Hello,

We make pneumatic components for builders of small assembly machines. Many of their transfer stations have no room for a rod that comes out, so we want to add a magnetically coupled rodless air cylinder with a 10 mm bore and a 50 mm stroke (+1/0). We expect to build 10,000 a year on our own machining, moulding and assembly lines, and we can order tooling. Other strokes will follow and should share as many pieces as possible.

The cylinder is double acting, with 39 N of piston thrust at 0.5 MPa. It runs at 50 to 500 mm/s. It carries 0.4 kg directly on its slider and should stop that load at both ends. On a customer's own guide it lifts 2.7 kg at 0.55 MPa. The coupling must hold 53.9 N, and an overload must do no damage. The slider may roll by 6 degrees in all.

Supply is dry, unlubricated air at 0.18 to 0.7 MPa, with a proof test at 1.05 MPa. Surroundings are -10 to 60 °C with light dust, and no air may escape past a moving part. The machine's 24 V DC controller needs a signal, 40 mA at most, within 5 mm of each end of the stroke.

These faces are fixed by machines in the field:
- Mounting: four holes on 118 x 14 mm, for M3 cap screws from the front or M4 screws from behind.
- Load: four M3 threads on 20 x 15 mm, on the slider's front and on its top. Flat plates bolted there must pass the ends of the cylinder.
- Air: M5 ports on the end, front and back of each end. The left one is fed from the front by 4 mm tube, the right one from the end by an M5 fitting.

Without fittings and leads, please stay within 140 mm long, 30 mm deep and 38 mm high. The complete unit should weigh no more than 220 g.

Regards

# The design

I start with the forces. A 10 mm bore has 78.5 mm² of piston, so 0.5 MPa gives 39 N, 0.7 MPa gives 55 N and the proof test puts 82 N on each end joint. The weakest case for friction is 0.18 MPa, with only 14 N of thrust. The lifted load weighs 2.7 × 9.81 = 26.5 N against 43 N at 0.55 MPa. At the stroke's end, 0.4 kg at 500 mm/s brings 0.05 J.

**Holding on through the wall**

The tube is stainless 304, 10 mm inside and 12 mm outside. It lets the field through, and precision-drawn tube comes with a bore that seals can run on. Hoop stress at proof is about 1.05 × 5 / 1 = 5 MPa, so the wall isn't strained. Every tenth of a millimetre between the stacks costs hold, so I keep the rest of the gap small: 0.3 mm from inner yoke to tube and 0.35 mm from tube to outer yoke, 1.65 mm in all.

Each stack has four axially magnetised N42H rings, 3 mm thick, between five 1.5 mm steel yokes, 19.5 mm long. Like poles face each other across a yoke, and the outer stack is reversed. I estimate 61 N of hold, and 55 N at 60 °C. Three magnets would give roughly three quarters of that, 46 N, which misses 53.9 N. An overload makes the stacks slip, and they are pushed back into register afterwards.

Plain acetal guides hold these gaps: two wear bands on the piston and two bushes in the slider. The outer thrust runs from yoke to bush, spacer and circlip, face to face. The nitrile scraper lies in a pocket in the bush and carries none of it.

**Keeping the slider upright**

A slider on a round tube rolls. One guide shaft below the tube would fit the height, but it must lie parallel to the tube within the bushes' 0.075 mm radial play, and the position sensing would still need a carrier. A flat rail under the covers does both jobs. Four acetal pads under the slider clear it by 0.3 mm. The pads reach 11 mm out, but the rail's flat top ends at 10.2 mm in front, so that is about 1.6 degrees one way and 1.7 the other. With all the bush play added it stays under 5 degrees in total.

The rail's underside has a groove for two 4 mm reed switches. One block magnet, 3 x 3 x 4 mm, stands in the slider's underside above a pad and trips both. Its north end faces left, as does the north face of the leftmost outer magnet, so that their stray fields cancel away from the switching point. I estimate at least 8 mT at the reed at the stroke's end and about 3 mT elsewhere, for reeds that close at 5 to 7 mT.

**Joining a thin tube to two covers that must line up**

Tie rods would have to pass the slider. Two 3 mm rods beside its 24 mm, with 0.5 mm of clearance each, make 31 mm, over the depth limit; a rod above it would cross the load face. A tube threaded into both covers can't be tightened with both covers square to the rail.

So a wire C-ring sits in a groove near each tube end, and a threaded attachment ring, M20 x 0.5, pulls it into the cover. The tube's end clamps the flange of a spigot against the recess floor. The covers can turn until the rail lines them up, and only then are the rings tightened. At proof the C-ring's groove flank sees about 82 N / 12 mm² = 7 MPa. The spigot centres the tube, carries its O-ring and stops the piston. I make it a separate piece, pressed in with sealant that isn't in the model yet, because that leaves the recess open for the threading tool.

**Lengths**

The mounting pitch of 118 mm and 4 mm beyond each hole give 126 mm over the covers. Each cover is 17.5 mm long, so 91 mm lies between them. A 36.6 mm slider and 50.2 mm of travel leave 2.1 mm at each end, which the magnets need to stop the load; a 38 mm slider would leave them only 1.4 mm. Beyond each circlip's groove 0.55 mm of slider remains, and the coupling's pull loads it with only 54 N / 31 mm² = 1.7 MPa. The piston is 36 mm over its urethane bumpers.

The slider's front stands 12 mm from the axis and its top 14 mm, each 1 mm proud of the covers, so a flat load plate passes them. The covers' backs stand 14 mm from the axis and the slider's 12 mm, which keeps the slider off the machine's wall.

**Making 10,000, and other strokes**

Covers, slider and rail are aluminium 6063-T6 extrusions, sawn and machined. Cast covers would still need every port, thread and seat cut. A steel slider would weigh about 100 g against 34 g. The rail is a closed box beside its switch groove, which saves some 24 g over a solid one. Spigots, attachment rings and brass piston ends are turned from bar; yokes and spacers are stamped; bands, bushes, pads, bumpers and scrapers are moulded. Another stroke changes only the tube and the rail.

Magnets, O-rings, U-cups, circlips, screws, switches and fittings are bought. The fittings' 2 mm bores pass air at 12.5 m/s when the piston runs at 500 mm/s (78.5 / 3.14 × 0.5), which is no restriction. The left port takes a swivelling elbow for 4 mm tube and the right one an M5 adapter; the other ports are plugged. Both switch leads leave the groove toward the left and pass under the rail. No lead moves with the slider.

**Putting it together**

Piston and slider are built as units. The slider goes over the tube, then the piston is pushed in until the stacks snap into register. Cones on the tube's ends lead the seals and scrapers on. Attachment rings, C-rings and covers follow, with the rings finger tight. The rail is screwed on and squares the covers. A pin spanner tightens the rings, and a set screw through the rail locks each one. For service the order is reversed and the rubber seals can be changed, but a worn spigot means a new cover.

**Check against the brief**

- Stroke: 50.2 mm at nominal sizes. To be tested, as only 0.2 mm over the minimum covers the tolerances of tube, magnet stack and bumpers. These have to be added up before release, and the piston shortened if they come to more.
- Thrust at 0.5 MPa: met, 39 N at the piston. Friction comes off that at the slider.
- Lifting 2.7 kg at 0.55 MPa: to be tested. With an estimated 9.5 N of drag, 43 - 9.5 - 26.5 leaves 7 N for the slider's own weight and the guide's friction.
- Coupling hold of 53.9 N: to be tested. The estimate at 60 °C is 55 N, a thin margin. If the hold falls short, the magnets need a stronger grade. A slider jammed at 0.7 MPa may slip.
- Overload without damage: to be tested. The coupling slips, but the freed piston may then strike its bumper faster than in normal running. A lifted load then falls, so its guide must catch it. A guard must keep hands out from under it, and the lifting rating may only be given with a manual that demands both.
- Carrying 0.4 kg: met with the load centred over the tube; 4 N at mid-span bends it by less than 0.001 mm. Loads that overhang the slider are to be tested, as they press on the pads.
- Stopping 0.4 kg at 500 mm/s: to be tested. Only the magnets stop the slider. With its own 54 g the load brings 0.5 × 0.454 × 0.5² = 0.057 J, and running down, its weight adds 0.009 J. The magnets' pull repeats every 9 mm, so at 53.9 N of hold they take an estimated 53.9 × 9 / 6.28 × (1 - cos 84°) = 69 mJ, or 0.069 J, within 2.1 mm. Within the 1.4 mm beside a 38 mm slider it would be 0.034 J, enough for only 380 mm/s. The margin is thin, and the bumper's give takes some of the way. If the slider still touches the cover in the test, this need is missed above the speed found there, and I must ask the buyer for an outside stop and shock absorber on the machine. The 2.7 kg load needs stops on its own guide.
- Speed: 500 mm/s is met on air flow; smooth running at 50 mm/s is to be tested.
- Pressure: the tube carries the proof load with the low stress above. The C-rings also bear the attachment rings' tightening force, so a torque must be set and its stress added to their 7 MPa. The tightness of spigots, balls and plugs is to be tested. Starting at 0.18 MPa is to be tested, with about 6.5 N of drag against 14 N.
- Roll: under 5 degrees of the 6 at nominal sizes. About 0.1 mm is left for the tolerances of covers, slider, bushes and pads, whose sum isn't worked out yet.
- Temperature, dust and unlubricated air: to be tested, mainly for the rubber lips, whose grease has still to be chosen.
- No air past a moving part: met for piston and slider, since neither crosses the wall. The elbow's swivel, turned only by hand, relies on its own seal.
- End signals: to be tested; I expect switching within 3 mm. The switches are rated for the controller's 24 V DC and 40 mA.
- Mounting, load and air faces: holes, threads and ports are met. A plate on the top passes both ends if it reaches no more than about 4 mm past the slider's front, since the elbow stands 1 mm higher than the slider; on the front this is missed at the left, where a plate that overhangs the slider by more than about 4 mm can strike the elbow (6.1 mm of room at rest, less the 2.1 mm that the slider may run on). Turned to the left, the elbow clears any top plate, but not a front one. So I ask the buyer: may the left chamber be fed through its end port where a front plate overhangs? One 3.5 mm hole serves both mounting screws, which leaves the M4 thread two thirds of its depth. The elbow must be turned aside to reach the upper left mounting screw. The two upper front load holes just break into the top ones.
- Size: met, 126 x 26 x 33.5 mm.
- Mass: met on estimate. My budget was 162 g; the pieces add up to about 184 g, over budget but under 220 g.
- Shared pieces: met, as only tube and rail change. 10,000 a year: the processes suit it, but cycle times on the buyer's lines have to be worked out. Cost: not costed.

The model below still has the elbow on the left front port, pointing up. That can be settled later, since the ports stay as they are.

design.py (build123d, millimetres) builds the pieces and their assembly, and ends with product, the parts list, where each made piece names the folder of its shop programs. Its other words: bodies: what moves as one, the first standing still; joins: how the copies of a body hold; joints: a tree, each at 0 in the pose drawn; holds_by: the pair that keeps a setting, or hand, or load; flexible: thin and springy; stops: copies that meet at the end of a range; couples: gears, screws, belts and cables; cables: drawn only; order: each copy with the way it comes from, and how far; show: about six seconds of the product at work; stands: false if it is held, hung or bolted down; mounted: what a wall, door or bench holds; in_place: wound, tied or threaded where it sits; carries: the load of its use; yearly: how many are made in a year; spec: the ratings, loads, sizes and flows of such a product; drives: what moves each axis; tools: tool points with their payload. Part 1 of 2:

FILE: design.py
"""Magnetically coupled rodless air cylinder, direct-mount type: 10 mm bore, 50 mm stroke.

X runs along the tube, the counterbored front faces -y, and the switch rail lies underneath.
Round pieces are built along their own z; covers, slider and rail lie as they do in the product.
"""
import math

from build123d import *


# ---- Main sizes
STROKE = 50
TRAVEL = STROKE + 0.2  # between the bumpers: the stroke is 50 +1/0
LENGTH = 76 + STROKE
BORE, TUBE_D = 10, 12
LEAD_ROOM = 3  # the switch leads pass under the rail

# ---- Threads: major diameter, pitch
M2, M2_5, M3, M4, M5 = (2, 0.4), (2.5, 0.45), (3, 0.5), (4, 0.7), (5, 0.8)
RING_THREAD = (20, 0.5)  # four full turns bear the 82 N of the proof pressure many times over
DRILL_ANGLE = 140

# ---- End covers
COVER_L, COVER_H = 17.5, 26
COVER_FRONT, COVER_BACK, COVER_CHAMFER = 11, 14, 0.5
INNER_X = LENGTH / 2 - COVER_L  # the covers' inner faces
MOUNT_X, MOUNT_PITCH = COVER_L - 4, 14  # standard face: 118 x 14, for M3 through or M4 from behind
MOUNT_D, MOUNT_CBORE_D, MOUNT_CBORE_DEPTH, MOUNT_THREAD_DEPTH = 3.5, 6.5, 3.2, 6
PORT_X, PORT_DEPTH, PORT_DRILL_DEPTH = COVER_L - 9, 5.9, 7.2  # standard face: M5 x 0.8 air ports
AIR_D = 2.5  # drillings from the ports and from the top, and into the tube
RECESS_DEPTH, RECESS_THREAD_DEPTH, RECESS_MOUTH = 5, 4, 0.15  # cut with a single point, nearly three turns deeper than the ring's
RECESS_D = round(RING_THREAD[0] - 1.08 * RING_THREAD[1], 2)  # the thread's minor diameter
SEAT_D, SEAT_DEPTH = 5, 3.5  # for the spigot's shank, bored with the recess
BALL_D, BALL_SEAT_D, BALL_SEAT_DEPTH, BALL_SINK = 4, 3.95, 6, 4.7  # pressed down to the shoulder of the top drilling
BALL_MOUTH_D = 5.2
LOCK_X, LOCK_THREAD_DEPTH = 3.8, 4.5  # set screw that locks the ring from below, on its plain nose
MOUTH = 0.3  # lead-in chamfer of bores and threads

# ---- Tube and its fixing
# The spigot centres the tube and seals it; the ring presses the C-ring, the tube's end and the spigot's flange onto the floor of the recess.
SHANK_D, SHANK_L, FLANGE_D, FLANGE_T = SEAT_D + 0.02, 2.5, TUBE_D, 1.2
SPIGOT_D, SPIGOT_OUT = 9.9, 2.4
SPIGOT_L = SPIGOT_OUT + RECESS_DEPTH
GASKET = (8, 1)  # O-ring in the tube, squeezed 20 %
GASKET_Z, GASKET_GROOVE_D, GASKET_GROOVE_W = 5, 8.4, 1.4
KNOB_ROOM_D, KNOB_ROOM_DEPTH = 6, 5
TUBE_L = 2 * (INNER_X + RECESS_DEPTH - FLANGE_T)
TUBE_LEAD_IN, TUBE_LEAD_OUT, LEAD_IN_SLOPE = 0.3, 0.3, 2.5  # cones that seals and scrapers pass
RING_L, RING_THREAD_L, RING_BORE = 4.8, 2.6, 12.1
NOSE_D, NOSE_CHAMFER = 18.8, 0.2  # leads the ring in; the set screw's mark on it passes 0.3 clear of the cover's thread
RING_PINS, RING_PIN_ANGLE, RING_PIN_D, RING_PIN_R, RING_PIN_DEPTH = 4, 45, 2, 8, 1.8
WIRE_D, C_RING_ANGLE, C_RING_GRIP = 0.7, 335, 12  # coiled so many degrees further than it sits
RING_SEAT_D, RING_SEAT_X, RING_SEAT_MOUTH = TUBE_D + WIRE_D + 0.1, 2, 0.2  # keeps the C-ring in its groove
TUBE_GROOVE_W, TUBE_GROOVE_D = 1, TUBE_D - WIRE_D
TUBE_GROOVE_END = RECESS_DEPTH - FLANGE_T - RING_SEAT_X - WIRE_D
TUBE_RAMP_L = LEAD_IN_SLOPE * (TUBE_D - TUBE_GROOVE_D) / 2  # the groove's unloaded flank lifts the scrapers' lips out of it

# ---- Magnet stacks: like poles face each other, and the outer stack is reversed. At 1.3 T they hold about 61 N (55 N at 60 C).
MAGNETS, MAGNET_T, YOKE_T = 4, 3, 1.5
STACK_L = MAGNETS * MAGNET_T + (MAGNETS + 1) * YOKE_T
INNER_MAGNET_D, INNER_YOKE_D, INNER_HOLE_D = 9.3, 9.4, 3.1
OUTER_STACK_D, OUTER_MAGNET_BORE, OUTER_YOKE_BORE = 16.9, 12.8, 12.7

# ---- Piston
PISTON_L = 2 * (INNER_X - SPIGOT_OUT) - TRAVEL  # over the bumpers
SHAFT_ENGAGED, SHAFT_THREAD_L = 3.75, 4.5
SHAFT_L = STACK_L + 2 * SHAFT_ENGAGED
RUN_OUT_D, RUN_OUT_L, RUN_OUT_CONE = M3[0] - 0.65 * M3[1], 0.6, 0.4  # behind each rolled thread
BUMPER_D, BUMPER_T, VENT_W, VENT_DEPTH = 8.8, 1.5, 1, 0.4
END_D, END_L = 9.5, (PISTON_L - STACK_L) / 2 - BUMPER_T
END_THREAD_DEPTH, END_DRILL_DEPTH = 4.5, 5.3
BAND_D, BAND_SEAT_D, BAND_L = 9.85, 8.1, 2.6
# A U-cup in each piston end opens toward its own chamber. Its thin lips press with about 1 N, and only the driving one is loaded by the air.
# With scrapers, magnets' side pull and payload the drag is about 6.5 N at 0.18 MPa (14 N of thrust) and 9.5 N at 0.55 MPa (43 N, lifting 2.7 kg).
SEAL_Z, SEAL_GROOVE_D, SEAL_GROOVE_W = 4.6, 7, 2.4
SEAL_L, SEAL_HEEL_L, SEAL_HEEL_GAP, SEAL_LIP_T, SEAL_SPREAD = 2, 0.9, 0.1, 0.35, 0.15
NECK_D, KNOB_D, KNOB_L, SLOT_W, SLOT_DEPTH = 4.2, 5, 1.2, 0.8, 0.8

# ---- Slider
SLIDER_L, SLIDER_W, SLIDER_TOP, SLIDER_CHAMFER = 36.6, 24, 14, 1  # leaves the magnets 2.1 at each end to stop the load
PAD_T, PAD_GAP = 0.8, 0.3  # the gap to the rail leaves about 3 degrees of roll play, of 6 allowed
SLIDER_BOTTOM = COVER_H / 2 - PAD_T - PAD_GAP
SLIDER_X = -TRAVEL / 2  # parked at the left cover
LOAD_PITCH_X, LOAD_PITCH_ACROSS = 20, 15  # standard face: 4 x M3 on 20 x 15, front and top
LOAD_THREAD_DEPTH, LOAD_DRILL_DEPTH = 4, 4.8
SLIDER_BORE = 17
# The thrust goes from yoke to bush, spacer and circlip, face to face; the scraper lies in the bush's pocket and carries none.
BUSH_D, BUSH_BORE, BUSH_L = 16.9, 12.15, 6
GATE_FLAT = BUSH_D / 2 - 0.2  # keeps the gate's scar off the slider's bore
SPACER_BORE, SPACER_T = 13.8, 1  # the second one is picked from strips of 0.8 to 1.2, to leave under 0.1 of end play
SCRAPER_Z, SCRAPER_D, SCRAPER_BORE, SEAT_R = 4.4, 15, 12.75, 0.4
SCRAPER_HEEL_L = BUSH_L - SCRAPER_Z + 0.1  # nipped by the spacer
SCRAPER_L, LIP_D, LIP_W, LIP_T, LIP_ROOT_Z, LIP_ROOT_D = 2.4, 11.6, 0.25, 0.3, 0.9, 13.15  # a slender lip, which presses with about 2 N and follows the tube through the bush's play
CLIP_T, CLIP_GROOVE_D, CLIP_GROOVE_W = 1, 17.8, 1.1  # standard groove for a 17 bore
CLIP_X = STACK_L / 2 + BUSH_L + SPACER_T + CLIP_T - CLIP_GROOVE_W  # the groove's inner flank
CLIP_BORE, CLIP_GAP, CLIP_LUG_D, CLIP_LUG_R, CLIP_EYE_D = 15, 4, 2.8, 7.8, 1.2  # it closes by 2.7 to enter the bore
KEY_Y, KEY_W, KEY_DEPTH, KEY_PLAY = 8.5, 3.4, 2, 0.3  # grooves under the slider
RELIEF_W, RELIEF_DEPTH, RELIEF_R = 6.4, 2.2, 0.5  # between the pads
# The sensing magnet's marked north end faces left, as does the north face of the leftmost outer magnet, so that their stray fields cancel.
# A reed then sees 8 mT or more at the stroke's end, however the slider rolls, and about 3 mT elsewhere; closing at 5 to 7 mT, it switches once, within 3 mm of the end.
SENSE_L, SENSE_W, SENSE_H, SENSE_PLAY = 3, 3, 4, 0.2
PAD_X, PAD_L = 15.5, 5
PAD_INNER_Y, PAD_OUTER_Y = 3.5, 11
STUD_Y, STUD_D, STUD_L, STUD_HOLE_D, STUD_HOLE_DEPTH = 5, 1.8, 1.8, 2, 2.5
STUD_RIBS, STUD_RIB_D, RIB_W = 4, STUD_HOLE_D + 0.2, 0.6

# ---- Rail
RAIL_L, RAIL_W, RAIL_T, RAIL_CHAMFER = LENGTH - 1, 24, 6.5, 0.3
RAIL_Y = (COVER_BACK - COVER_FRONT) / 2
GROOVE_Y, GROOVE_W, GROOVE_DEPTH, THROAT_W, THROAT_H = 10, 4.2, 5, 3, 1  # for 4 mm switches
THROAT_R = 0.4  # where the leads leave the groove
RAIL_DECK, RAIL_WALL, RAIL_INNER_R = 1.2, 1, 0.5  # beside the groove the section is a closed box
SCREW_X, SCREW_YS, SCREW_L = INNER_X + PORT_X, (-6.5, 3.5), 5
SCREW_HOLE_D, SCREW_CBORE_D, SCREW_CBORE_DEPTH = 2.7, 5, RAIL_T - RAIL_DECK  # the heads bear on the deck
SCREW_THREAD_DEPTH, SCREW_DRILL_DEPTH = 5, 5.8
ACCESS_D = 2.5  # the rings' set screws go in through the rail
AXIS_Z = LEAD_ROOM + RAIL_T + COVER_H / 2

# ---- Switches, fittings and leads
SWITCH_L, SWITCH_W, SWITCH_H, SWITCH_SCREW_X, REED_X = 22, 4, 3.7, 19.5, 5
SWITCH_XS = [SLIDER_X - PAD_X - REED_X + s for s in (0, TRAVEL)]  # their lead ends
SET_SCREW_L, SWITCH_SCREW_L = 3, 4
PLUG_L, PLUG_SINK = 4, 0.6  # set with thread sealant
NIPPLE_L, NIPPLE_BORE = 3.5, 2  # M5 end of both fittings
WASHER_D, WASHER_T, WASHER_SQUEEZE = 7.8, 0.5, 0.1
ELBOW_HEX, ELBOW_HEX_L, ELBOW_OUT = 7, 3.3, 10
SPINDLE_D, SPINDLE_L = 4.6, 3  # carries the elbow's body
ELBOW_D, ELBOW_H, ELBOW_WAIST_D, ELBOW_WAIST_H, ELBOW_NECK_D, ELBOW_STEP = 9, 13, 8.4, 7, 7, 3.5
HOSE_D = 4  # standard face: 4 mm push-in tube
BUTTON_D, BUTTON_T, BUTTON_GAP, SLEEVE_D = 8.4, 1.4, 0.6, 5.6
ADAPTER_HEX, ADAPTER_L, ADAPTER_ROUND, ADAPTER_TURN = 11, 8, 2.8, 25
ADAPTER_THREAD_DEPTH = 5.5
LEAD_D, CORE_D = 2.7, 1
SHRINK_D, SHRINK_L, SHRINK_WALL, SHRINK_TIP_D, SHRINK_TIP_L = 3.3, 23, 0.3, 2.7, 5
TIE_AT, TIE_BORE, TIE_W, TIE_T, TIE_HEAD = (-75.3, 28.6, 0), 7.8, 2.5, 0.9, 4.4

MIN_Z = (Align.CENTER, Align.CENTER, Align.MIN)
MAX_Z = (Align.CENTER, Align.CENTER, Align.MAX)


# ---- Features that several pieces share
def tap_drill(thread):
    return round(thread[0] - thread[1], 2)


def drill_point(d):
    return d / 2 / math.tan(math.radians(DRILL_ANGLE / 2))


def half_section(points):
    """Half of a round piece's section, from (diameter, z) points."""
    with BuildSketch(Plane.XZ) as section:
        Polygon(*[(d / 2, z) for d, z in points], align=None)
    return section.sketch


def drilling(d, depth, mouth=None):
    """The room of a drilled hole from z = 0 down, with the drill's point and a 90 degree mouth."""
    top = [(mouth, 0), (d, (d - mouth) / 2)] if mouth else [(d, 0)]
    with BuildPart(mode=Mode.PRIVATE) as room:
        revolve(half_section([(0, 0), *top, (d, -depth), (0, -depth - drill_point(d))]), Axis.Z)
    return room.part


def tapping(thread, depth, drill_depth, core=None):
    """The room of a chamfered, tapped hole from z = 0 down."""
    d, core = thread[0], core or tap_drill(thread)
    with BuildPart(mode=Mode.PRIVATE) as room:
        revolve(half_section([(0, 0), (d + 2 * MOUTH, 0), (d, -MOUTH), (d, -depth), (core, -depth),
                              (core, -drill_depth), (0, -drill_depth - drill_point(core))]), Axis.Z)
    return room.part


def on_face(normal, *points):
    """Places at the given points, with z along a face's outward normal."""
    return [Plane(origin=point, z_dir=normal).location for point in points]


def plain_ring(outside, bore, thickness, edge=0):
    with BuildPart() as ring:
        with BuildSketch():
            Circle(outside / 2)
            Circle(bore / 2, mode=Mode.SUBTRACT)
        extrude(amount=thickness)
        if edge:
            chamfer(ring.edges().filter_by(GeomType.CIRCLE), edge)
    return ring.part


def crush_ribs(count, root_d, crest_d, length):
    """Ribs along z from 0 that stand on root_d and reach out to crest_d, with a lead-in at the top."""
    with BuildPart(mode=Mode.PRIVATE) as ribs:
        with BuildSketch():
            with PolarLocations(0, count, 180 / count):
                Rectangle(crest_d, RIB_W, align=(Align.MIN, Align.CENTER))
        extrude(amount=length)
        inside = root_d - 2 * MOUTH
        revolve(half_section([(inside, 0), (crest_d, 0), (crest_d, length - MOUTH), (inside, length + MOUTH)]), Axis.Z, mode=Mode.INTERSECT)
    return ribs.part


# ---- Frame
def cover_section():
    with BuildSketch() as section:
        with Locations((RAIL_Y, 0)):
            Rectangle(COVER_FRONT + COVER_BACK, COVER_H)
        chamfer(section.vertices(), COVER_CHAMFER)
    return section.sketch


def ring_recess():
    """The room of the ring's thread and, in its floor, of the spigot's seat, from z = 0 down."""
    d, seat_z = RING_THREAD[0], -RECESS_DEPTH - SEAT_DEPTH
    with BuildPart(mode=Mode.PRIVATE) as room:
        revolve(half_section([(0, 0), (d + 2 * RECESS_MOUTH, 0), (d, -RECESS_MOUTH), (d, -RECESS_THREAD_DEPTH),
                              (RECESS_D, -RECESS_THREAD_DEPTH), (RECESS_D, -RECESS_DEPTH), (SEAT_D + 2 * RECESS_MOUTH, -RECESS_DEPTH),
                              (SEAT_D, -RECESS_DEPTH - RECESS_MOUTH), (SEAT_D, seat_z), (0, seat_z)]), Axis.Z)
    return room.part


def make_right_cover():
    """Origin: the tube's axis on the inner face."""
    front, back, top, bottom = (0, -1, 0), (0, 1, 0), (0, 0, 1), (0, 0, -1)
    mount_zs = (-MOUNT_PITCH / 2, MOUNT_PITCH / 2)
    with BuildPart() as cover:
        with BuildSketch(Plane.YZ):
            add(cover_section())
        extrude(amount=COVER_L)
        # Threaded recess for the attachment ring, and the spigot's seat
        with Locations(*on_face((-1, 0, 0), (0, 0, 0))):
            add(ring_recess(), mode=Mode.SUBTRACT)
        # Air ports on the end, the front and the back, drilled into the seat
        with Locations(*on_face((1, 0, 0), (COVER_L, 0, 0))):
            add(tapping(M5, PORT_DEPTH, COVER_L - PORT_X + 0.5), mode=Mode.SUBTRACT)
        with Locations(*on_face(front, (PORT_X, -COVER_FRONT, 0)), *on_face(back, (PORT_X, COVER_BACK, 0))):
            add(tapping(M5, PORT_DEPTH, PORT_DRILL_DEPTH), mode=Mode.SUBTRACT)
            add(drilling(AIR_D, COVER_BACK), mode=Mode.SUBTRACT)
        # Top drilling with the ball's seat
        with Locations(*on_face(top, (PORT_X, 0, COVER_H / 2))):
            add(drilling(BALL_SEAT_D, BALL_SEAT_DEPTH, BALL_MOUTH_D), mode=Mode.SUBTRACT)
            add(drilling(AIR_D, COVER_H / 2), mode=Mode.SUBTRACT)
        # Mounting holes: counterbored in front, tapped behind
        with Locations(*on_face(front, *[(MOUNT_X, -COVER_FRONT, z) for z in mount_zs])):
            CounterBoreHole(MOUNT_D / 2, MOUNT_CBORE_D / 2, MOUNT_CBORE_DEPTH)
        with Locations(*on_face(back, *[(MOUNT_X, COVER_BACK, z) for z in mount_zs])):
            add(tapping(M4, MOUNT_THREAD_DEPTH, 2 * MOUNT_THREAD_DEPTH, MOUNT_D), mode=Mode.SUBTRACT)
        # Underside: rail screws and the ring's set screw
        with Locations(*on_face(bottom, *[(PORT_X, y, -COVER_H / 2) for y in SCREW_YS])):
            add(tapping(M2_5, SCREW_THREAD_DEPTH, SCREW_DRILL_DEPTH), mode=Mode.SUBTRACT)
        with Locations(*on_face(bottom, (LOCK_X, 0, -COVER_H / 2))):
            add(tapping(M2, LOCK_THREAD_DEPTH, SCREW_DRILL_DEPTH), mode=Mode.SUBTRACT)
    return cover.part


def make_left_cover():
    with BuildPart() as cover:
        add(make_right_cover())
        mirror(about=Plane.YZ, mode=Mode.REPLACE)
    return cover.part


def make_spigot():
    """Origin: under the flange; the nose points along +z and the shank along -z."""
    room_z = SPIGOT_L - KNOB_ROOM_DEPTH
    with BuildPart() as spigot:
        revolve(half_section([(AIR_D, -SHANK_L), (SHANK_D - 2 * MOUTH, -SHANK_L), (SHANK_D, MOUTH - SHANK_L), (SHANK_D, 0), (FLANGE_D, 0), (FLANGE_D, FLANGE_T),
                              (SPIGOT_D, FLANGE_T), (SPIGOT_D, SPIGOT_L - MOUTH), (SPIGOT_D - 2 * MOUTH, SPIGOT_L),
                              (KNOB_ROOM_D, SPIGOT_L), (KNOB_ROOM_D, room_z), (AIR_D, room_z)]), Axis.Z)
        with Locations((0, 0, GASKET_Z - GASKET_GROOVE_W / 2)):
            add(plain_ring(TUBE_D, GASKET_GROOVE_D, GASKET_GROOVE_W), mode=Mode.SUBTRACT)
    return spigot.part


def make_tube():
    with BuildPart() as tube:
        end = TUBE_L / 2
        flank_z = end - TUBE_GROOVE_END
        ramp_z = flank_z - TUBE_GROOVE_W
        half = [(BORE, end - TUBE_LEAD_IN * LEAD_IN_SLOPE), (BORE + 2 * TUBE_LEAD_IN, end),
                (TUBE_D - 2 * TUBE_LEAD_OUT, end), (TUBE_D, end - TUBE_LEAD_OUT * LEAD_IN_SLOPE),
                (TUBE_D, flank_z), (TUBE_GROOVE_D, flank_z), (TUBE_GROOVE_D, ramp_z), (TUBE_D, ramp_z - TUBE_RAMP_L)]
        revolve(half_section([*half, *[(d, -z) for d, z in reversed(half)]]), Axis.Z)
    return tube.part


def make_attachment_ring():
    """Origin: the outer face; it enters the cover along -z."""
    d = RING_THREAD[0]
    with BuildPart() as ring:
        revolve(half_section([(RING_BORE + 2 * MOUTH, 0), (d - 2 * MOUTH, 0), (d, -MOUTH), (d, MOUTH - RING_THREAD_L), (d - 2 * MOUTH, -RING_THREAD_L),
                              (NOSE_D, -RING_THREAD_L), (NOSE_D, NOSE_CHAMFER - RING_L), (NOSE_D - 2 * NOSE_CHAMFER, -RING_L),
                              (RING_SEAT_D + 2 * RING_SEAT_MOUTH, -RING_L), (RING_SEAT_D, RING_SEAT_MOUTH - RING_L),
                              (RING_SEAT_D, -RING_SEAT_X), (RING_BORE, -RING_SEAT_X), (RING_BORE, -MOUTH)]), Axis.Z)
        with PolarLocations(RING_PIN_R, RING_PINS, RING_PIN_ANGLE):  # for a pin spanner
            add(drilling(RING_PIN_D, RING_PIN_DEPTH), mode=Mode.SUBTRACT)
    return ring.part


def make_c_ring():
    with BuildPart() as ring:
        with BuildSketch(Plane.XZ):
            with Locations((TUBE_D / 2, 0)):
                Circle(WIRE_D / 2)
        revolve(axis=Axis.Z, revolution_arc=C_RING_ANGLE)
    return ring.part


def rail_section():
    shoulder = THROAT_H + (GROOVE_W - THROAT_W) / 2
    side = [(THROAT_W / 2, 0), (THROAT_W / 2, THROAT_H), (GROOVE_W / 2, shoulder), (GROOVE_W / 2, GROOVE_DEPTH)]
    with BuildSketch() as section:
        with Locations((RAIL_Y, RAIL_T / 2)):
            Rectangle(RAIL_W, RAIL_T)
        chamfer(section.vertices(), RAIL_CHAMFER)
        with Locations((GROOVE_Y, 0)):
            Polygon(*side, *[(-y, z) for y, z in reversed(side)], align=None, mode=Mode.SUBTRACT)
        fillet([v for v in section.vertices().group_by(Axis.Y)[0] if abs(v.X - GROOVE_Y) < GROOVE_W / 2], THROAT_R)
        front, back = RAIL_Y - RAIL_W / 2 + RAIL_WALL, GROOVE_Y - GROOVE_W / 2 - RAIL_WALL
        with Locations((front, RAIL_WALL)):
            RectangleRounded(back - front, RAIL_T - RAIL_WALL - RAIL_DECK, RAIL_INNER_R, align=(Align.MIN, Align.MIN), mode=Mode.SUBTRACT)
    return section.sketch


SCREW_SPOTS = [(side * SCREW_X, y) for side in (-1, 1) for y in SCREW_YS]
LOCK_XS = [side * (INNER_X + LOCK_X) for side in (-1, 1)]


def make_rail():
    """Origin: the middle of the underside, below the tube's axis."""
    with BuildPart() as rail:
        with BuildSketch(Plane.YZ):
            add(rail_section())
        extrude(amount=RAIL_L / 2, both=True)
        with Locations(*on_face((0, 0, -1), *[(x, y, 0) for x, y in SCREW_SPOTS])):
            CounterBoreHole(SCREW_HOLE_D / 2, SCREW_CBORE_D / 2, SCREW_CBORE_DEPTH)
        with Locations(*on_face((0, 0, -1), *[(x, 0, 0) for x in LOCK_XS])):
            Hole(ACCESS_D / 2)
    return rail.part


# ---- Piston
def make_piston_shaft():
    with BuildPart() as shaft:
        d, tip = M3[0], SHAFT_L / 2
        thread_z = tip - SHAFT_THREAD_L
        revolve(half_section([(0, 0), (d, 0), (d, thread_z - RUN_OUT_L - RUN_OUT_CONE), (RUN_OUT_D, thread_z - RUN_OUT_L), (RUN_OUT_D, thread_z),
                              (d, thread_z), (d, tip - MOUTH), (d - 2 * MOUTH, tip), (0, tip)]), Axis.Z)
        mirror(about=Plane.XY)
    return shaft.part


def make_piston_end():
    """Origin: the face that clamps the stack."""
    knob_z = END_L + BUMPER_T
    tip_z = knob_z + KNOB_L
    with BuildPart() as end:
        revolve(half_section([(0, 0), (BAND_SEAT_D - 2 * MOUTH, 0), (BAND_SEAT_D, MOUTH), (BAND_SEAT_D, BAND_L), (END_D, BAND_L),
                              (END_D, END_L - MOUTH), (END_D - 2 * MOUTH, END_L), (NECK_D, END_L), (NECK_D, knob_z),
                              (KNOB_D, knob_z), (KNOB_D, tip_z - MOUTH), (KNOB_D - 2 * MOUTH, tip_z), (0, tip_z)]), Axis.Z)
        with Locations((0, 0, SEAL_Z - SEAL_GROOVE_W / 2)):
            add(plain_ring(BORE, SEAL_GROOVE_D, SEAL_GROOVE_W), mode=Mode.SUBTRACT)
        with Locations(*on_face((0, 0, -1), (0, 0, 0))):
            add(tapping(M3, END_THREAD_DEPTH, END_DRILL_DEPTH), mode=Mode.SUBTRACT)
        with Locations((0, 0, tip_z)):  # screwdriver slot
            Box(END_D, SLOT_W, SLOT_DEPTH, align=MAX_Z, mode=Mode.SUBTRACT)
    return end.part


def make_inner_yoke():
    return plain_ring(INNER_YOKE_D, INNER_HOLE_D, YOKE_T)


def make_inner_magnet():
    return plain_ring(INNER_MAGNET_D, INNER_HOLE_D, MAGNET_T, edge=0.2)


def make_wear_band():
    with BuildPart() as band:
        add(plain_ring(BAND_D, BAND_SEAT_D + 0.05, BAND_L - 0.2))
        chamfer(band.edges().filter_by(GeomType.CIRCLE).group_by(SortBy.RADIUS)[-1].sort_by(Axis.Z)[-1], MOUTH)
    return band.part


def make_bumper():
    with BuildPart() as bumper:
        add(plain_ring(BUMPER_D, NECK_D, BUMPER_T))
        with BuildSketch(Plane.XY.offset(BUMPER_T)):  # vents let the air reach the whole piston at the stop
            Rectangle(BORE, VENT_W)
            Rectangle(VENT_W, BORE)
        extrude(amount=-VENT_DEPTH, mode=Mode.SUBTRACT)
    return bumper.part


# ---- Slider
def slider_section():
    with BuildSketch() as section:
        with Locations((0, (SLIDER_TOP - SLIDER_BOTTOM) / 2)):
            Rectangle(SLIDER_W, SLIDER_TOP + SLIDER_BOTTOM)
        chamfer(section.vertices(), SLIDER_CHAMFER)
        with Locations(*[(y, -SLIDER_BOTTOM) for y in (-KEY_Y, KEY_Y)]):
            Rectangle(KEY_W, KEY_DEPTH, align=(Align.CENTER, Align.MIN), mode=Mode.SUBTRACT)
        with Locations((KEY_Y, -SLIDER_BOTTOM)):  # the groove over the switches is deeper, for the sensing magnet
            RectangleRounded(KEY_W, 2 * (SENSE_H + SENSE_PLAY), RELIEF_R, mode=Mode.SUBTRACT)
        with Locations((0, -SLIDER_BOTTOM)):
            RectangleRounded(RELIEF_W, 2 * RELIEF_DEPTH, RELIEF_R, mode=Mode.SUBTRACT)
    return section.sketch


LOAD_SPOTS = [(i * LOAD_PITCH_X / 2, j * LOAD_PITCH_ACROSS / 2) for i in (-1, 1) for j in (-1, 1)]
STUD_SPOTS = [(i * PAD_X, j * STUD_Y) for i in (-1, 1) for j in (-1, 1)]


def make_slider():
    """Origin: the middle of the bore."""
    with BuildPart() as slider:
        with BuildSketch(Plane.YZ):
            add(slider_section())
            Circle(SLIDER_BORE / 2, mode=Mode.SUBTRACT)
        extrude(amount=SLIDER_L / 2, both=True)
        chamfer(slider.edges().filter_by(GeomType.CIRCLE).group_by(SortBy.RADIUS)[-1], MOUTH)
        with Locations(*on_face((1, 0, 0), (CLIP_X, 0, 0)), *on_face((-1, 0, 0), (-CLIP_X, 0, 0))):
            Cylinder(CLIP_GROOVE_D / 2, CLIP_GROOVE_W, align=MIN_Z, mode=Mode.SUBTRACT)
        with Locations(*on_face((0, -1, 0), *[(x, -SLIDER_W / 2, z) for x, z in LOAD_SPOTS]),
                       *on_face((0, 0, 1), *[(x, y, SLIDER_TOP) for x, y in LOAD_SPOTS])):
            add(tapping(M3, LOAD_THREAD_DEPTH, LOAD_DRILL_DEPTH), mode=Mode.SUBTRACT)
        with Locations(*on_face((0, 0, -1), *[(x, y, -SLIDER_BOTTOM) for x, y in STUD_SPOTS])):
            add(drilling(STUD_HOLE_D, STUD_HOLE_DEPTH, STUD_HOLE_D + 2 * MOUTH), mode=Mode.SUBTRACT)
    return slider.part


def make_outer_yoke():
    return plain_ring(OUTER_STACK_D, OUTER_YOKE_BORE, YOKE_T)


def make_outer_magnet():
    return plain_ring(OUTER_STACK_D, OUTER_MAGNET_BORE, MAGNET_T, edge=0.2)


def make_bush():
    """Origin: the face toward the stack; the scraper's seat is at the other end."""
    with BuildPart() as bush:
        revolve(half_section([(BUSH_BORE + 2 * MOUTH, 0), (BUSH_D - 2 * MOUTH, 0), (BUSH_D, MOUTH), (BUSH_D, BUSH_L - MOUTH), (BUSH_D - 2 * MOUTH, BUSH_L),
                              (SCRAPER_D, BUSH_L), (SCRAPER_D, SCRAPER_Z), (BUSH_BORE, SCRAPER_Z), (BUSH_BORE, MOUTH)]), Axis.Z)
        fillet(bush.edges().filter_by_position(Axis.Z, SCRAPER_Z, SCRAPER_Z).sort_by(SortBy.LENGTH)[-1], SEAT_R)
        split(bisect_by=Plane.YZ.offset(GATE_FLAT), keep=Keep.BOTTOM)
    return bush.part


def make_scraper():
    """The heel lies in the bush's pocket; the lip leans out through the spacer and wipes the tube."""
    with BuildPart() as scraper:
        revolve(half_section([(SCRAPER_BORE, 0), (SCRAPER_D, 0), (SCRAPER_D, SCRAPER_HEEL_L), (LIP_ROOT_D, SCRAPER_HEEL_L),
                              (LIP_D + 2 * LIP_T, SCRAPER_L), (LIP_D, SCRAPER_L), (LIP_D, SCRAPER_L - LIP_W), (SCRAPER_BORE, LIP_ROOT_Z)]), Axis.Z)
        fillet(scraper.edges().group_by(Axis.Z)[0].sort_by(SortBy.LENGTH)[-1], SEAT_R)
    return scraper.part


def make_spacer():
    return plain_ring(OUTER_STACK_D, SPACER_BORE, SPACER_T)


def make_circlip():
    """Internal circlip with low lugs, which clear the tube."""
    with BuildPart() as clip:
        with BuildSketch():
            Circle(CLIP_GROOVE_D / 2)
            Circle(CLIP_BORE / 2, mode=Mode.SUBTRACT)
            lug_angle = math.degrees(math.asin((CLIP_GAP + CLIP_LUG_D) / 2 / CLIP_LUG_R))
            with PolarLocations(CLIP_LUG_R, 2, start_angle=-lug_angle, angular_range=4 * lug_angle):
                Circle(CLIP_LUG_D / 2)
                Circle(CLIP_EYE_D / 2, mode=Mode.SUBTRACT)
            Circle(CLIP_GROOVE_D / 2, mode=Mode.INTERSECT)
            Rectangle(CLIP_GROOVE_D, CLIP_GAP + 0.2, align=(Align.MIN, Align.CENTER), mode=Mode.SUBTRACT)
        extrude(amount=CLIP_T)
    return clip.part


def make_pad():
    """Origin: on the face against the slider, under the tube's axis. The two heels key into the groove and shut in the sensing magnet."""
    heel_l = (PAD_L - SENSE_L - 2 * SENSE_PLAY) / 2
    with BuildPart() as pad:
        with BuildSketch():
            with Locations((0, (PAD_INNER_Y + PAD_OUTER_Y) / 2)):
                Rectangle(PAD_L, PAD_OUTER_Y - PAD_INNER_Y)
        extrude(amount=-PAD_T)
        with Locations((0, KEY_Y, 0)), GridLocations(PAD_L - heel_l, 0, 2, 1):
            Box(heel_l, KEY_W - 2 * KEY_PLAY, KEY_DEPTH - KEY_PLAY, align=MIN_Z)
        with Locations((0, STUD_Y, 0)):
            Cylinder(STUD_D / 2, STUD_L, align=MIN_Z)
            chamfer(pad.edges().sort_by(Axis.Z)[-1], MOUTH)
            add(crush_ribs(STUD_RIBS, STUD_D, STUD_RIB_D, STUD_L - MOUTH))
    return pad.part


# ---- Bought parts
def make_o_ring(bore, cord):
    with BuildPart() as ring:
        Torus((bore + cord) / 2, cord / 2)
    return ring.part


def make_piston_seal():
    """A U-cup with its lips as moulded; it opens toward +z."""
    middle, gland = (BORE + SEAL_GROOVE_D) / 2, (BORE - SEAL_GROOVE_D) / 2
    heel, lip = gland - 2 * SEAL_HEEL_GAP, gland + 2 * SEAL_SPREAD
    side = [(heel, 0), (heel, SEAL_HEEL_L), (lip, SEAL_L - SEAL_SPREAD), (lip - 2 * SEAL_SPREAD, SEAL_L),
            (lip - 2 * SEAL_LIP_T, SEAL_L), (heel - 2 * SEAL_LIP_T - 2 * SEAL_HEEL_GAP, SEAL_HEEL_L)]
    with BuildPart() as seal:
        revolve(half_section([*[(middle + d, z) for d, z in side], *[(middle - d, z) for d, z in reversed(side)]]), Axis.Z)
    return seal.part


def make_ball():
    with BuildPart() as ball:
        Sphere(BALL_D / 2)
    return ball.part


def make_sensing_magnet():
    """Origin: the face on the pad; its poles lie along x."""
    with BuildPart() as magnet:
        Box(SENSE_L, SENSE_W, SENSE_H, align=MIN_Z)
        chamfer(magnet.edges(), 0.15)
    return magnet.part


def socket_screw(d, length, key, key_depth, head_d=0, head_h=0):
    with BuildPart() as screw:
        Cylinder(d / 2, length, align=MAX_Z)
        chamfer(screw.edges().sort_by(Axis.Z)[0], 0.12 * d)
        if head_d:
            Cylinder(head_d / 2, head_h, align=MIN_Z)
            chamfer(screw.edges().sort_by(Axis.Z)[-1], 0.1 * head_h)
        with BuildSketch(Plane.XY.offset(head_h)):
            RegularPolygon(key / 2, 6, major_radius=False)
        extrude(amount=-key_depth, mode=Mode.SUBTRACT)
    return screw.part


def make_rail_screw():
    return socket_screw(M2_5[0], SCREW_L, key=2, key_depth=1.4, head_d=4.5, head_h=2.5)


def make_set_screw():
    return socket_screw(M2[0], SET_SCREW_L, key=0.9, key_depth=0.8)


def make_switch_screw():
    return socket_screw(M2_5[0], SWITCH_SCREW_L, key=1.3, key_depth=1.6)


def make_port_plug():
    return socket_screw(M5[0], PLUG_L, key=2.5, key_depth=2)


def make_switch():
    """Origin: the underside at the lead's end. Its screw bears on the groove's roof and presses it onto the groove's shoulders."""
    side = [(THROAT_W / 2, 0), (SWITCH_W / 2, (SWITCH_W - THROAT_W) / 2), (SWITCH_W / 2, SWITCH_H)]
    with BuildPart() as switch:
        with BuildSketch(Plane.YZ) as section:
            Polygon(*side, *[(-y, z) for y, z in reversed(side)], align=None)
            fillet(section.vertices().group_by(Axis.Y)[-1], 0.5)
        extrude(amount=SWITCH_L)
        with Locations((SWITCH_SCREW_X, 0, 0)):
            Hole(M2_5[0] / 2)
    return switch.part


def hex_nipple(across_flats, length, edge, rounded):
    """A fitting's M5 thread and hexagon, on a port's face at z = 0, with room for the sealing washer."""
    corners = across_flats / math.cos(math.radians(30))
    with BuildPart() as nipple:
        with Locations((0, 0, WASHER_T)):
            Cylinder(corners / 2 + 0.05, length, align=MIN_Z)
        (fillet if rounded else chamfer)(nipple.edges().sort_by(Axis.Z)[-1], edge)
        with BuildSketch():
            RegularPolygon(across_flats / 2, 6, major_radius=False)
        extrude(amount=WASHER_T + length, mode=Mode.INTERSECT)
        with Locations((0, 0, WASHER_T)):
            Cylinder(M5[0] / 2, WASHER_T + NIPPLE_L, align=MAX_Z)
        chamfer(nipple.edges().sort_by(Axis.Z)[0], 0.5)
    return nipple.part


def make_sealing_washer():
    return plain_ring(WASHER_D, M5[0], WASHER_T + WASHER_SQUEEZE)


def make_elbow_stud():
    with BuildPart() as stud:
        add(hex_nipple(ELBOW_HEX, ELBOW_HEX_L, 0.7, rounded=False))
        with Locations((0, 0, WASHER_T + ELBOW_HEX_L)):
            Cylinder(SPINDLE_D / 2, SPINDLE_L, align=MIN_Z)
        Hole(NIPPLE_BORE / 2)
    return stud.part


def make_elbow_body():
    """Origin: the corner; the socket points up and the neck along +y."""
    neck_l = ELBOW_OUT - WASHER_T - ELBOW_HEX_L
    top = ELBOW_H + BUTTON_GAP + BUTTON_T
    socket = [(0, 0), (ELBOW_NECK_D, 0), (ELBOW_WAIST_D, ELBOW_STEP), (ELBOW_WAIST_D, ELBOW_WAIST_H), (ELBOW_D, ELBOW_WAIST_H + ELBOW_D - ELBOW_WAIST_D),
              (ELBOW_D, ELBOW_H), (SLEEVE_D, ELBOW_H), (SLEEVE_D, top - BUTTON_T), (BUTTON_D, top - BUTTON_T), (BUTTON_D, top), (0, top)]
    with BuildPart() as body:
        with BuildSketch(Plane.XZ):
            Circle(ELBOW_NECK_D / 2)
            Rectangle(ELBOW_D, ELBOW_D, align=(Align.MIN, Align.MAX), mode=Mode.INTERSECT)
            Polygon(*[(d / 2, z) for d, z in socket], align=None)
        revolve(axis=Axis.Z)
        fillet(body.edges().filter_by(GeomType.CIRCLE).sort_by(Axis.Z)[-1], BUTTON_T / 2)  # release button
        with BuildSketch(Plane.XZ):
            Circle(ELBOW_NECK_D / 2 - 0.1)
        extrude(amount=-neck_l)
        with Locations(*on_face((0, 1, 0), (0, neck_l, 0))):
            Cylinder(SPINDLE_D / 2, SPINDLE_L, align=MAX_Z, mode=Mode.SUBTRACT)
            add(drilling(AIR_D, neck_l), mode=Mode.SUBTRACT)
        with Locations((0, 0, top)):
            add(drilling(HOSE_D, top - ELBOW_STEP), mode=Mode.SUBTRACT)
            add(drilling(AIR_D + 0.5, top + 1), mode=Mode.SUBTRACT)
    return body.part


def make_adapter():
    with BuildPart() as adapter:
        add(hex_nipple(ADAPTER_HEX, ADAPTER_L - WASHER_T, ADAPTER_ROUND, rounded=True))
        with Locations((0, 0, ADAPTER_L)):
            Cylinder(M5[0] / 2, ADAPTER_THREAD_DEPTH, align=MAX_Z, mode=Mode.SUBTRACT)  # standard face: M5 x 0.8
        Hole(NIPPLE_BORE / 2)
    return adapter.part


def make_lead_sleeve():
    """Origin: the tip, shrunk onto the two cores; the sheath enters at +z."""
    outside = [(SHRINK_TIP_D, 0), (SHRINK_TIP_D, SHRINK_TIP_L), (SHRINK_D, SHRINK_TIP_L + 1), (SHRINK_D, SHRINK_L)]
    with BuildPart() as sleeve:
        revolve(half_section([*outside, *[(d - 2 * SHRINK_WALL, z) for d, z in reversed(outside)]]), Axis.Z)
    return sleeve.part


def make_cable_tie():
    with BuildPart() as tie:
        with BuildSketch():
            Circle(TIE_BORE / 2 + TIE_T)
            Circle(TIE_BORE / 2, mode=Mode.SUBTRACT)
        extrude(amount=TIE_W / 2, both=True)
        with BuildPart() as head:
            with Locations((0, (TIE_BORE + TIE_T + TIE_HEAD) / 2, 0)):
                Box(TIE_HEAD, TIE_HEAD, TIE_HEAD)
            fillet(head.edges(), 0.6)
    return tie.part


# ---- Places
def on_axis(x, way=1, turn=0):
    """On the tube's axis at x, with the piece's z along way * x."""
    return Location((x, 0, AXIS_Z)) * Rot(turn, 0, 0) * Rot(0, 90 * way, 0)


SIDES = (-1, 1)  # left, right
YOKE_XS = [SLIDER_X - STACK_L / 2 + k * (YOKE_T + MAGNET_T) for k in range(MAGNETS + 1)]
MAGNET_XS = [x + YOKE_T for x in YOKE_XS[:-1]]
FLOOR_X = INNER_X + RECESS_DEPTH
UNDER_SLIDER_Z = AXIS_Z - SLIDER_BOTTOM
SWITCH_Z = LEAD_ROOM + THROAT_H
LEFT_WAY, RIGHT_WAY = Vector(18, -4, 11).normalized(), Vector(9, -3, 22).normalized()  # from each sleeve's tip toward its lead
LEFT_SLEEVE = Plane((-99, 35.5, SHRINK_TIP_D / 2 * math.hypot(LEFT_WAY.X, LEFT_WAY.Y)), x_dir=LEFT_WAY.cross(Vector(0, 0, 1)), z_dir=LEFT_WAY)
RIGHT_SLEEVE = Plane((-80, 28.7, AXIS_Z - 8.5), z_dir=RIGHT_WAY)


def from_stack(distance):
    """On both sides of the magnet stacks, facing away from them."""
    return [on_axis(SLIDER_X + s * (STACK_L / 2 + distance), s) for s in SIDES]

if __name__ == "__main__":
    spigot, gasket, ring, c_ring, ball = make_spigot(), make_o_ring(*GASKET), make_attachment_ring(), make_c_ring(), make_ball()
    plug, set_screw, rail_screw, washer = make_port_plug(), make_set_screw(), make_rail_screw(), make_sealing_washer()
    switch, switch_screw = make_switch(), make_switch_screw()
    piston_end, band, seal, bumper = make_piston_end(), make_wear_band(), make_piston_seal(), make_bumper()
    inner_yoke, inner_magnet, outer_yoke, outer_magnet = make_inner_yoke(), make_inner_magnet(), make_outer_yoke(), make_outer_magnet()
    bush, scraper, spacer, circlip, pad, sleeve = make_bush(), make_scraper(), make_spacer(), make_circlip(), make_pad(), make_lead_sleeve()
    assembly = Compound(children=[
        on_axis(0) * make_tube(),  # Tube-1
        Location((-INNER_X, 0, AXIS_Z)) * make_left_cover(),  # Left cover-1
        Location((INNER_X, 0, AXIS_Z)) * make_right_cover(),  # Right cover-1
        *[on_axis(s * FLOOR_X, -s) * spigot for s in SIDES],  # Spigot
        *[on_axis(s * (FLOOR_X - GASKET_Z)) * gasket for s in SIDES],  # Tube gasket
        *[on_axis(s * INNER_X, -s) * ring for s in SIDES],  # Attachment ring
        *[on_axis(s * (INNER_X + RING_SEAT_X + WIRE_D / 2)) * c_ring for s in SIDES],  # C-ring
        *[Location((s * SCREW_X, 0, AXIS_Z + COVER_H / 2 - BALL_SINK)) * ball for s in SIDES],  # Ball
        *[Location((s * SCREW_X, COVER_BACK - PLUG_SINK, AXIS_Z), (-90, 0, 0)) * plug for s in SIDES],  # Port plug
        on_axis(PLUG_SINK - LENGTH / 2, -1) * plug,  # Port plug-3
        Location((SCREW_X, PLUG_SINK - COVER_FRONT, AXIS_Z), (90, 0, 0)) * plug,  # Port plug-4
        *[Location((x, 0, AXIS_Z - NOSE_D / 2 - SET_SCREW_L), (180, 0, 0)) * set_screw for x in LOCK_XS],  # Set screw
        Location((0, 0, LEAD_ROOM)) * make_rail(),  # Rail-1
        *[Location((x, y, LEAD_ROOM + SCREW_CBORE_DEPTH), (180, 0, 0)) * rail_screw for x, y in SCREW_SPOTS],  # Rail screw
        *[Location((x, GROOVE_Y, SWITCH_Z)) * switch for x in SWITCH_XS],  # Switch
        *[Location((x + SWITCH_SCREW_X, GROOVE_Y, LEAD_ROOM + GROOVE_DEPTH - SWITCH_SCREW_L), (180, 0, 0)) * switch_screw for x in SWITCH_XS],  # Switch screw
        Location((-SCREW_X, -COVER_FRONT, AXIS_Z), (90, 0, 0)) * washer,  # Sealing washer-1
        on_axis(LENGTH / 2) * washer,  # Sealing washer-2
        Location((-SCREW_X, -COVER_FRONT, AXIS_Z), (90, 0, 0)) * make_elbow_stud(),  # Elbow stud-1
        Location((-SCREW_X, -COVER_FRONT - ELBOW_OUT, AXIS_Z)) * make_elbow_body(),  # Elbow body-1
        on_axis(LENGTH / 2, turn=30 - ADAPTER_TURN) * make_adapter(),  # Port adapter-1
        Location(Vector(TIE_AT) + (0, 0, AXIS_Z), (0, 20, 0)) * make_cable_tie(),  # Cable tie-1
        *[place.location * sleeve for place in (LEFT_SLEEVE, RIGHT_SLEEVE)],  # Lead sleeve
        on_axis(SLIDER_X) * make_piston_shaft(),  # Piston shaft-1
        *[on_axis(x) * inner_yoke for x in YOKE_XS],  # Inner yoke
        *[on_axis(x) * inner_magnet for x in MAGNET_XS],  # Inner magnet
        *[place * piston_end for place in from_stack(0)],  # Piston end
        *[place * band for place in from_stack(0)],  # Wear band
        *[place * seal for place in from_stack(SEAL_Z - SEAL_GROOVE_W / 2)],  # Piston seal
        *[place * bumper for place in from_stack(END_L)],  # Bumper
        Location((SLIDER_X, 0, AXIS_Z)) * make_slider(),  # Slider-1
        *[on_axis(x) * outer_yoke for x in YOKE_XS],  # Outer yoke
        *[on_axis(x) * outer_magnet for x in MAGNET_XS],  # Outer magnet
        *[place * bush for place in from_stack(0)],  # Bush
        *[place * scraper for place in from_stack(SCRAPER_Z)],  # Scraper
        *[place * spacer for place in from_stack(BUSH_L)],  # Spacer
        *[place * circlip for place in from_stack(BUSH_L + SPACER_T)],  # Circlip
        *[Location((SLIDER_X + s * PAD_X, 0, UNDER_SLIDER_Z), (0, 0, turn)) * pad for s in SIDES for turn in (0, 180)],  # Pad
        Location((SLIDER_X - PAD_X, KEY_Y, UNDER_SLIDER_Z)) * make_sensing_magnet(),  # Sensing magnet-1
    ])


# ---- Product
def copies(piece, count):
    return [f"{piece}-{k + 1}" for k in range(count)]


def thread(male, size, start, end):
    return {"male": male, "d": size[0], "pitch": size[1], "from": start, "to": end}


def lead(d, finish, points):
    """A smooth run through points that are measured from the middle of the tube."""
    points = [Vector(p) + (0, 0, AXIS_Z) for p in points]
    ways = [(after - before).normalized() for before, after in zip([points[0], *points], [*points[1:], points[-1]])]
    return {"d": d, "finish": finish, "through": [["frame", list(p), list(w)] for p, w in zip(points, ways)]}


def in_sleeve(sleeve, z, across=0):
    return sleeve.from_local_coords((across, 0, z)) - (0, 0, AXIS_Z)


def core(finish, sleeve, side, points):
    return lead(CORE_D, finish, [*[in_sleeve(sleeve, z, side * CORE_D / 2) for z in (SHRINK_TIP_L + 1, SHRINK_TIP_L / 2, 0)], *points])


def put(names, way, travel, **words):
    return {"put": [names] if isinstance(names, str) else names, "from": list(way), "travel": travel, **words}


LEFT, RIGHT, FRONT, BACK, ABOVE, BELOW = (-1, 0, 0), (1, 0, 0), (0, -1, 0), (0, 1, 0), (0, 0, 1), (0, 0, -1)
ENDS = ((1, LEFT), (2, RIGHT))
COVERS = ("Left cover-1", "Right cover-1")
IN_GROOVE = SWITCH_Z + SWITCH_H / 2 - AXIS_Z
UNDER_RAIL = LEAD_ROOM / 2 - AXIS_Z
SHEATH_ZS = (SHRINK_L, SHRINK_L - 4, SHRINK_TIP_L + 1)
# The leads lie loose under the rail and are tied up until the unit is installed. The loops bend to a radius of about 6; neither lead ever moves.
RIGHT_LEAD = [(SWITCH_XS[1], GROOVE_Y, IN_GROOVE), (-2, GROOVE_Y, IN_GROOVE), (-9, GROOVE_Y, IN_GROOVE), (-15, GROOVE_Y, (IN_GROOVE + UNDER_RAIL) / 2),
              (-21, GROOVE_Y, UNDER_RAIL), (-27, 10, UNDER_RAIL), (-36, 12.5, UNDER_RAIL), (-48, 16, UNDER_RAIL), (-57.5, 18, UNDER_RAIL), (-65.5, 20, -20),
              (-71, 23, -15.5), (-74, 27.5, -9), (-73, 29.5, 0.5), (-70.5, 30.5, 7.5), (-65, 33.5, 12.5), (-57, 32.5, 16), (-54.5, 29, 21), (-57.5, 24.5, 24.5),
              (-63.5, 22, 23.5), (-69, 23.5, 19), *[in_sleeve(RIGHT_SLEEVE, z) for z in SHEATH_ZS]]
LEFT_LEAD = [(SWITCH_XS[0], GROOVE_Y, IN_GROOVE), (-51.5, GROOVE_Y, -19), (-56, GROOVE_Y, -20.5), (-60, 11, UNDER_RAIL), (-65.5, 15, -20.5), (-70.5, 19, -17.5),
             (-74.5, 22, -11.5), (-75.5, 25.5, -6), (-73.5, 26.5, 0), (-69.5, 24.5, 6), (-64.5, 20.5, 11.5), (-64.5, 18.5, 17), (-68.5, 18.5, 21.5), (-74, 21.5, 23),
             (-77.5, 26, 20), (-78, 29, 13), (-76.5, 30.5, 6), (-75.5, 31, -1.5), (-76.5, 31, -6), *[in_sleeve(LEFT_SLEEVE, z) for z in SHEATH_ZS]]
ELBOW = "push-in elbow, M5 to 4 mm tube"
GREY, BLUE, BROWN = "#b4b6a8 plastic", "#1f5f96 plastic", "#7d4f35 plastic"
ANODISED = "#d3d6d6 anodised aluminium"


def cover_steps(k, inner_side, plugs):
    return [{"put": [COVERS[k - 1]]},
            put(f"Spigot-{k}", inner_side, 10),
            put(f"Tube gasket-{k}", inner_side, 6),
            put(f"Ball-{k}", ABOVE, 10),
            *[put(name, side, 10) for name, side in plugs]]


def piston_end_steps(k, way):
    return [{"put": [f"Piston end-{k}"]},
            put(f"Wear band-{k}", (-way[0], 0, 0), 8),
            put(f"Piston seal-{k}", way, 10),
            put(f"Bumper-{k}", way, 6)]


def stack_steps(kind):
    names = [name for k in range(1, MAGNETS + 1) for name in (f"{kind} yoke-{k}", f"{kind} magnet-{k}")]
    return [put(name, RIGHT, 35) for name in [*names, f"{kind} yoke-{MAGNETS + 1}"]]


product = {
    "name": "Magnetically coupled rodless air cylinder, 10 mm bore, 50 mm stroke",
    "yearly": 10000,
    "pieces": {
        "Tube": {"folder": "tube", "material": "stainless steel 304", "finish": "polished stainless steel"},
        "Left cover": {"folder": "left_cover", "material": "aluminium 6063-T6", "finish": ANODISED,
                       "threads": [thread(False, RING_THREAD, [0, 0, 0], [-RECESS_THREAD_DEPTH, 0, 0])]},
        "Right cover": {"folder": "right_cover", "material": "aluminium 6063-T6", "finish": ANODISED,
                        "threads": [thread(False, RING_THREAD, [0, 0, 0], [RECESS_THREAD_DEPTH, 0, 0])]},
        "Spigot": {"folder": "spigot", "material": "aluminium 6061-T6", "finish": ANODISED},
        "Attachment ring": {"folder": "attachment_ring", "material": "aluminium 6061-T6", "finish": ANODISED,
                            "threads": [thread(True, RING_THREAD, [0, 0, 0], [0, 0, -RING_THREAD_L])]},
        "C-ring": {"folder": "c_ring", "material": "stainless spring steel 301", "finish": "stainless steel", "flexible": True},
        "Rail": {"folder": "rail", "material": "aluminium 6063-T6", "finish": ANODISED},
        "Piston shaft": {"folder": "piston_shaft", "material": "stainless steel 304", "finish": "stainless steel",
                         "threads": [thread(True, M3, [0, 0, s * SHAFT_L / 2], [0, 0, s * (SHAFT_L / 2 - SHAFT_THREAD_L)]) for s in SIDES]},
        "Piston end": {"folder": "piston_end", "material": "brass C360", "finish": "nickel",
                       "threads": [thread(False, M3, [0, 0, 0], [0, 0, END_THREAD_DEPTH])]},
        "Inner yoke": {"folder": "inner_yoke", "material": "steel DC01", "finish": "zinc steel"},
        "Outer yoke": {"folder": "outer_yoke", "material": "steel DC01", "finish": "zinc steel"},
        "Wear band": {"folder": "wear_band", "material": "acetal (POM)", "finish": "black plastic"},
        "Bumper": {"folder": "bumper", "material": "TPU", "finish": "#d9a441 plastic"},
        "Slider": {"folder": "slider", "material": "aluminium 6063-T6", "finish": ANODISED},
        "Bush": {"folder": "bush", "material": "acetal (POM)", "finish": "black plastic"},
        "Scraper": {"folder": "scraper", "material": "rubber NBR", "finish": "black rubber"},
        "Spacer": {"folder": "spacer", "material": "steel DC01", "finish": "nickel"},
        "Pad": {"folder": "pad", "material": "acetal (POM)", "finish": "black plastic"},
        # The ring magnets come ground to size from a magnet maker.
        "Inner magnet": {"bought": f"NdFeB N42H ring magnet {INNER_MAGNET_D} x {INNER_HOLE_D} x {MAGNET_T}, axial, north face marked, nickel plated", "material": "NdFeB", "finish": "nickel", "grams": 1.4},
        "Outer magnet": {"bought": f"NdFeB N42H ring magnet {OUTER_STACK_D} x {OUTER_MAGNET_BORE} x {MAGNET_T}, axial, north face marked, nickel plated", "material": "NdFeB", "finish": "nickel", "grams": 2.2},
        "Sensing magnet": {"bought": f"NdFeB N42H block magnet {SENSE_H} x {SENSE_W} x {SENSE_L}, magnetised through the {SENSE_L}, north end marked", "material": "NdFeB", "finish": "nickel", "grams": 0.27},
        "Circlip": {"bought": f"internal circlip with low lugs for a {SLIDER_BORE} bore", "material": "spring steel", "finish": "nickel", "grams": 0.6, "flexible": True},
        "Tube gasket": {"bought": "ORING {}x{}".format(*GASKET), "material": "rubber NBR"},
        "Piston seal": {"bought": f"low-friction pneumatic U-cup lip seal {BORE} x {SEAL_GROOVE_D} x {SEAL_L}", "material": "rubber NBR", "finish": "black rubber", "grams": 0.07},
        "Ball": {"bought": f"BALL {BALL_D}"},
        "Port plug": {"bought": f"ISO4026 M5x{PLUG_L}", "finish": "nickel"},
        "Set screw": {"bought": f"ISO4026 M2x{SET_SCREW_L}", "finish": "nickel"},
        "Switch screw": {"bought": f"ISO4026 M2.5x{SWITCH_SCREW_L}", "finish": "nickel"},
        "Rail screw": {"bought": f"ISO4762 M2.5x{SCREW_L}", "finish": "nickel"},
        "Switch": {"bought": "reed switch for a 4 mm groove, two-wire, 24 V DC 40 mA, closes at 5 to 7 mT, opens at 4 mT", "material": "PBT-GF30", "finish": "black plastic", "grams": 1,
                   "threads": [thread(False, M2_5, [SWITCH_SCREW_X, 0, 0], [SWITCH_SCREW_X, 0, SWITCH_H])]},
        "Sealing washer": {"bought": "sealing washer for M5 fittings", "material": "rubber NBR", "finish": "black rubber", "grams": 0.05},
        "Elbow stud": {"bought": ELBOW, "material": "brass", "finish": "#4b4a46 nickel", "grams": 1.8,
                       "threads": [thread(True, M5, [0, 0, 0], [0, 0, -NIPPLE_L])]},
        "Elbow body": {"bought": ELBOW, "material": "PBT-GF30", "finish": "#d9d9cc plastic", "grams": 1.2},
        "Port adapter": {"bought": "hexagon port adapter, M5 male to M5 female", "material": "brass", "finish": "#5a5852 nickel", "grams": 6,
                         "threads": [thread(True, M5, [0, 0, 0], [0, 0, -NIPPLE_L]), thread(False, M5, [0, 0, ADAPTER_L], [0, 0, ADAPTER_L - ADAPTER_THREAD_DEPTH])]},
        "Lead sleeve": {"bought": "heat-shrink sleeve", "material": "HDPE", "finish": "black plastic", "grams": 0.1, "flexible": True},
        "Cable tie": {"bought": "cable tie 2.5 mm, cut short", "material": "PA6", "finish": "white plastic", "grams": 0.2, "flexible": True},
    },
    "bodies": {
        "frame": ["Tube-1"],
        "elbow": ["Elbow body-1"],
        "piston": ["Piston shaft-1", *copies("Inner yoke", MAGNETS + 1), *copies("Inner magnet", MAGNETS),
                   *[name for piece in ("Piston end", "Wear band", "Piston seal", "Bumper") for name in copies(piece, 2)]],
        "slider": ["Slider-1", "Sensing magnet-1", *copies("Pad", 4), *copies("Outer yoke", MAGNETS + 1), *copies("Outer magnet", MAGNETS),
                   *[name for piece in ("Bush", "Scraper", "Spacer", "Circlip") for name in copies(piece, 2)]],
    },
    "joins": [
        *[[f"{piece}-{k + 1}", cover, "press"] for piece in ("Ball", "Spigot") for k, cover in enumerate(COVERS)],
        *[[name, "Slider-1", "press"] for name in copies("Pad", 4)],  # on their crush ribs
        *[[name, "Slider-1", "snap"] for name in copies("Circlip", 2)],
        *[[name, "Piston shaft-1", "glue"] for name in copies("Piston end", 2)],  # thread locker
        *[[name, COVERS[k % 2], "glue"] for k, name in enumerate(copies("Port plug", 4))],  # thread sealant
    ],
    "joints": [{"name": "stroke", "type": "slide", "on": "frame", "moves": "piston", "at": [SLIDER_X, 0, AXIS_Z], "axis": [1, 0, 0], "range": [0, TRAVEL]},
               {"name": "slider travel", "type": "slide", "on": "frame", "moves": "slider", "at": [SLIDER_X, 0, AXIS_Z], "axis": [1, 0, 0], "range": [0, TRAVEL]},
               # The elbow swivels by hand on the friction of its own seal; turned aside, it frees the left mounting holes.
               {"name": "elbow swivel", "type": "hinge", "on": "frame", "moves": "elbow", "at": [-SCREW_X, -COVER_FRONT - ELBOW_OUT, AXIS_Z], "axis": [0, 1, 0],
                "holds_by": ["Elbow body-1", "Elbow stud-1"]}],
    # The two magnet stacks hold each other in register through the tube's wall, so the slider follows the piston one to one.
    "couples": [{"follows": "slider travel", "drive": "stroke", "ratio": 1, "between": ["Outer magnet-2", "Inner magnet-2"]}],
    # The bumpers stop the piston, and the magnets stop the slider within its 2.1 gap for up to 0.069 J (0.4 kg and the slider bring 0.057 J at 500 mm/s).
    # A load with more energy at the stroke's end takes an outside stop and shock absorber, which belong to the machine.
    "stops": [{"joint": "stroke", "at": 0, "between": ["Bumper-1", "Spigot-1"]},
              {"joint": "stroke", "at": TRAVEL, "between": ["Bumper-2", "Spigot-2"]}],
    # 78.5 mm2 of piston give 39 N at 0.5 MPa; the coupling is rated at 53.9 N, just under the thrust at 0.7 MPa.
    "drives": [{"joint": "stroke", "by": ["Tube-1", "Piston end-1"], "rated": 39, "peak": 53.9, "speed": 500}],
    "tools": [{"on": "Slider-1", "at": [SLIDER_X, 0, AXIS_Z + SLIDER_TOP], "payload_kg": 0.4}],
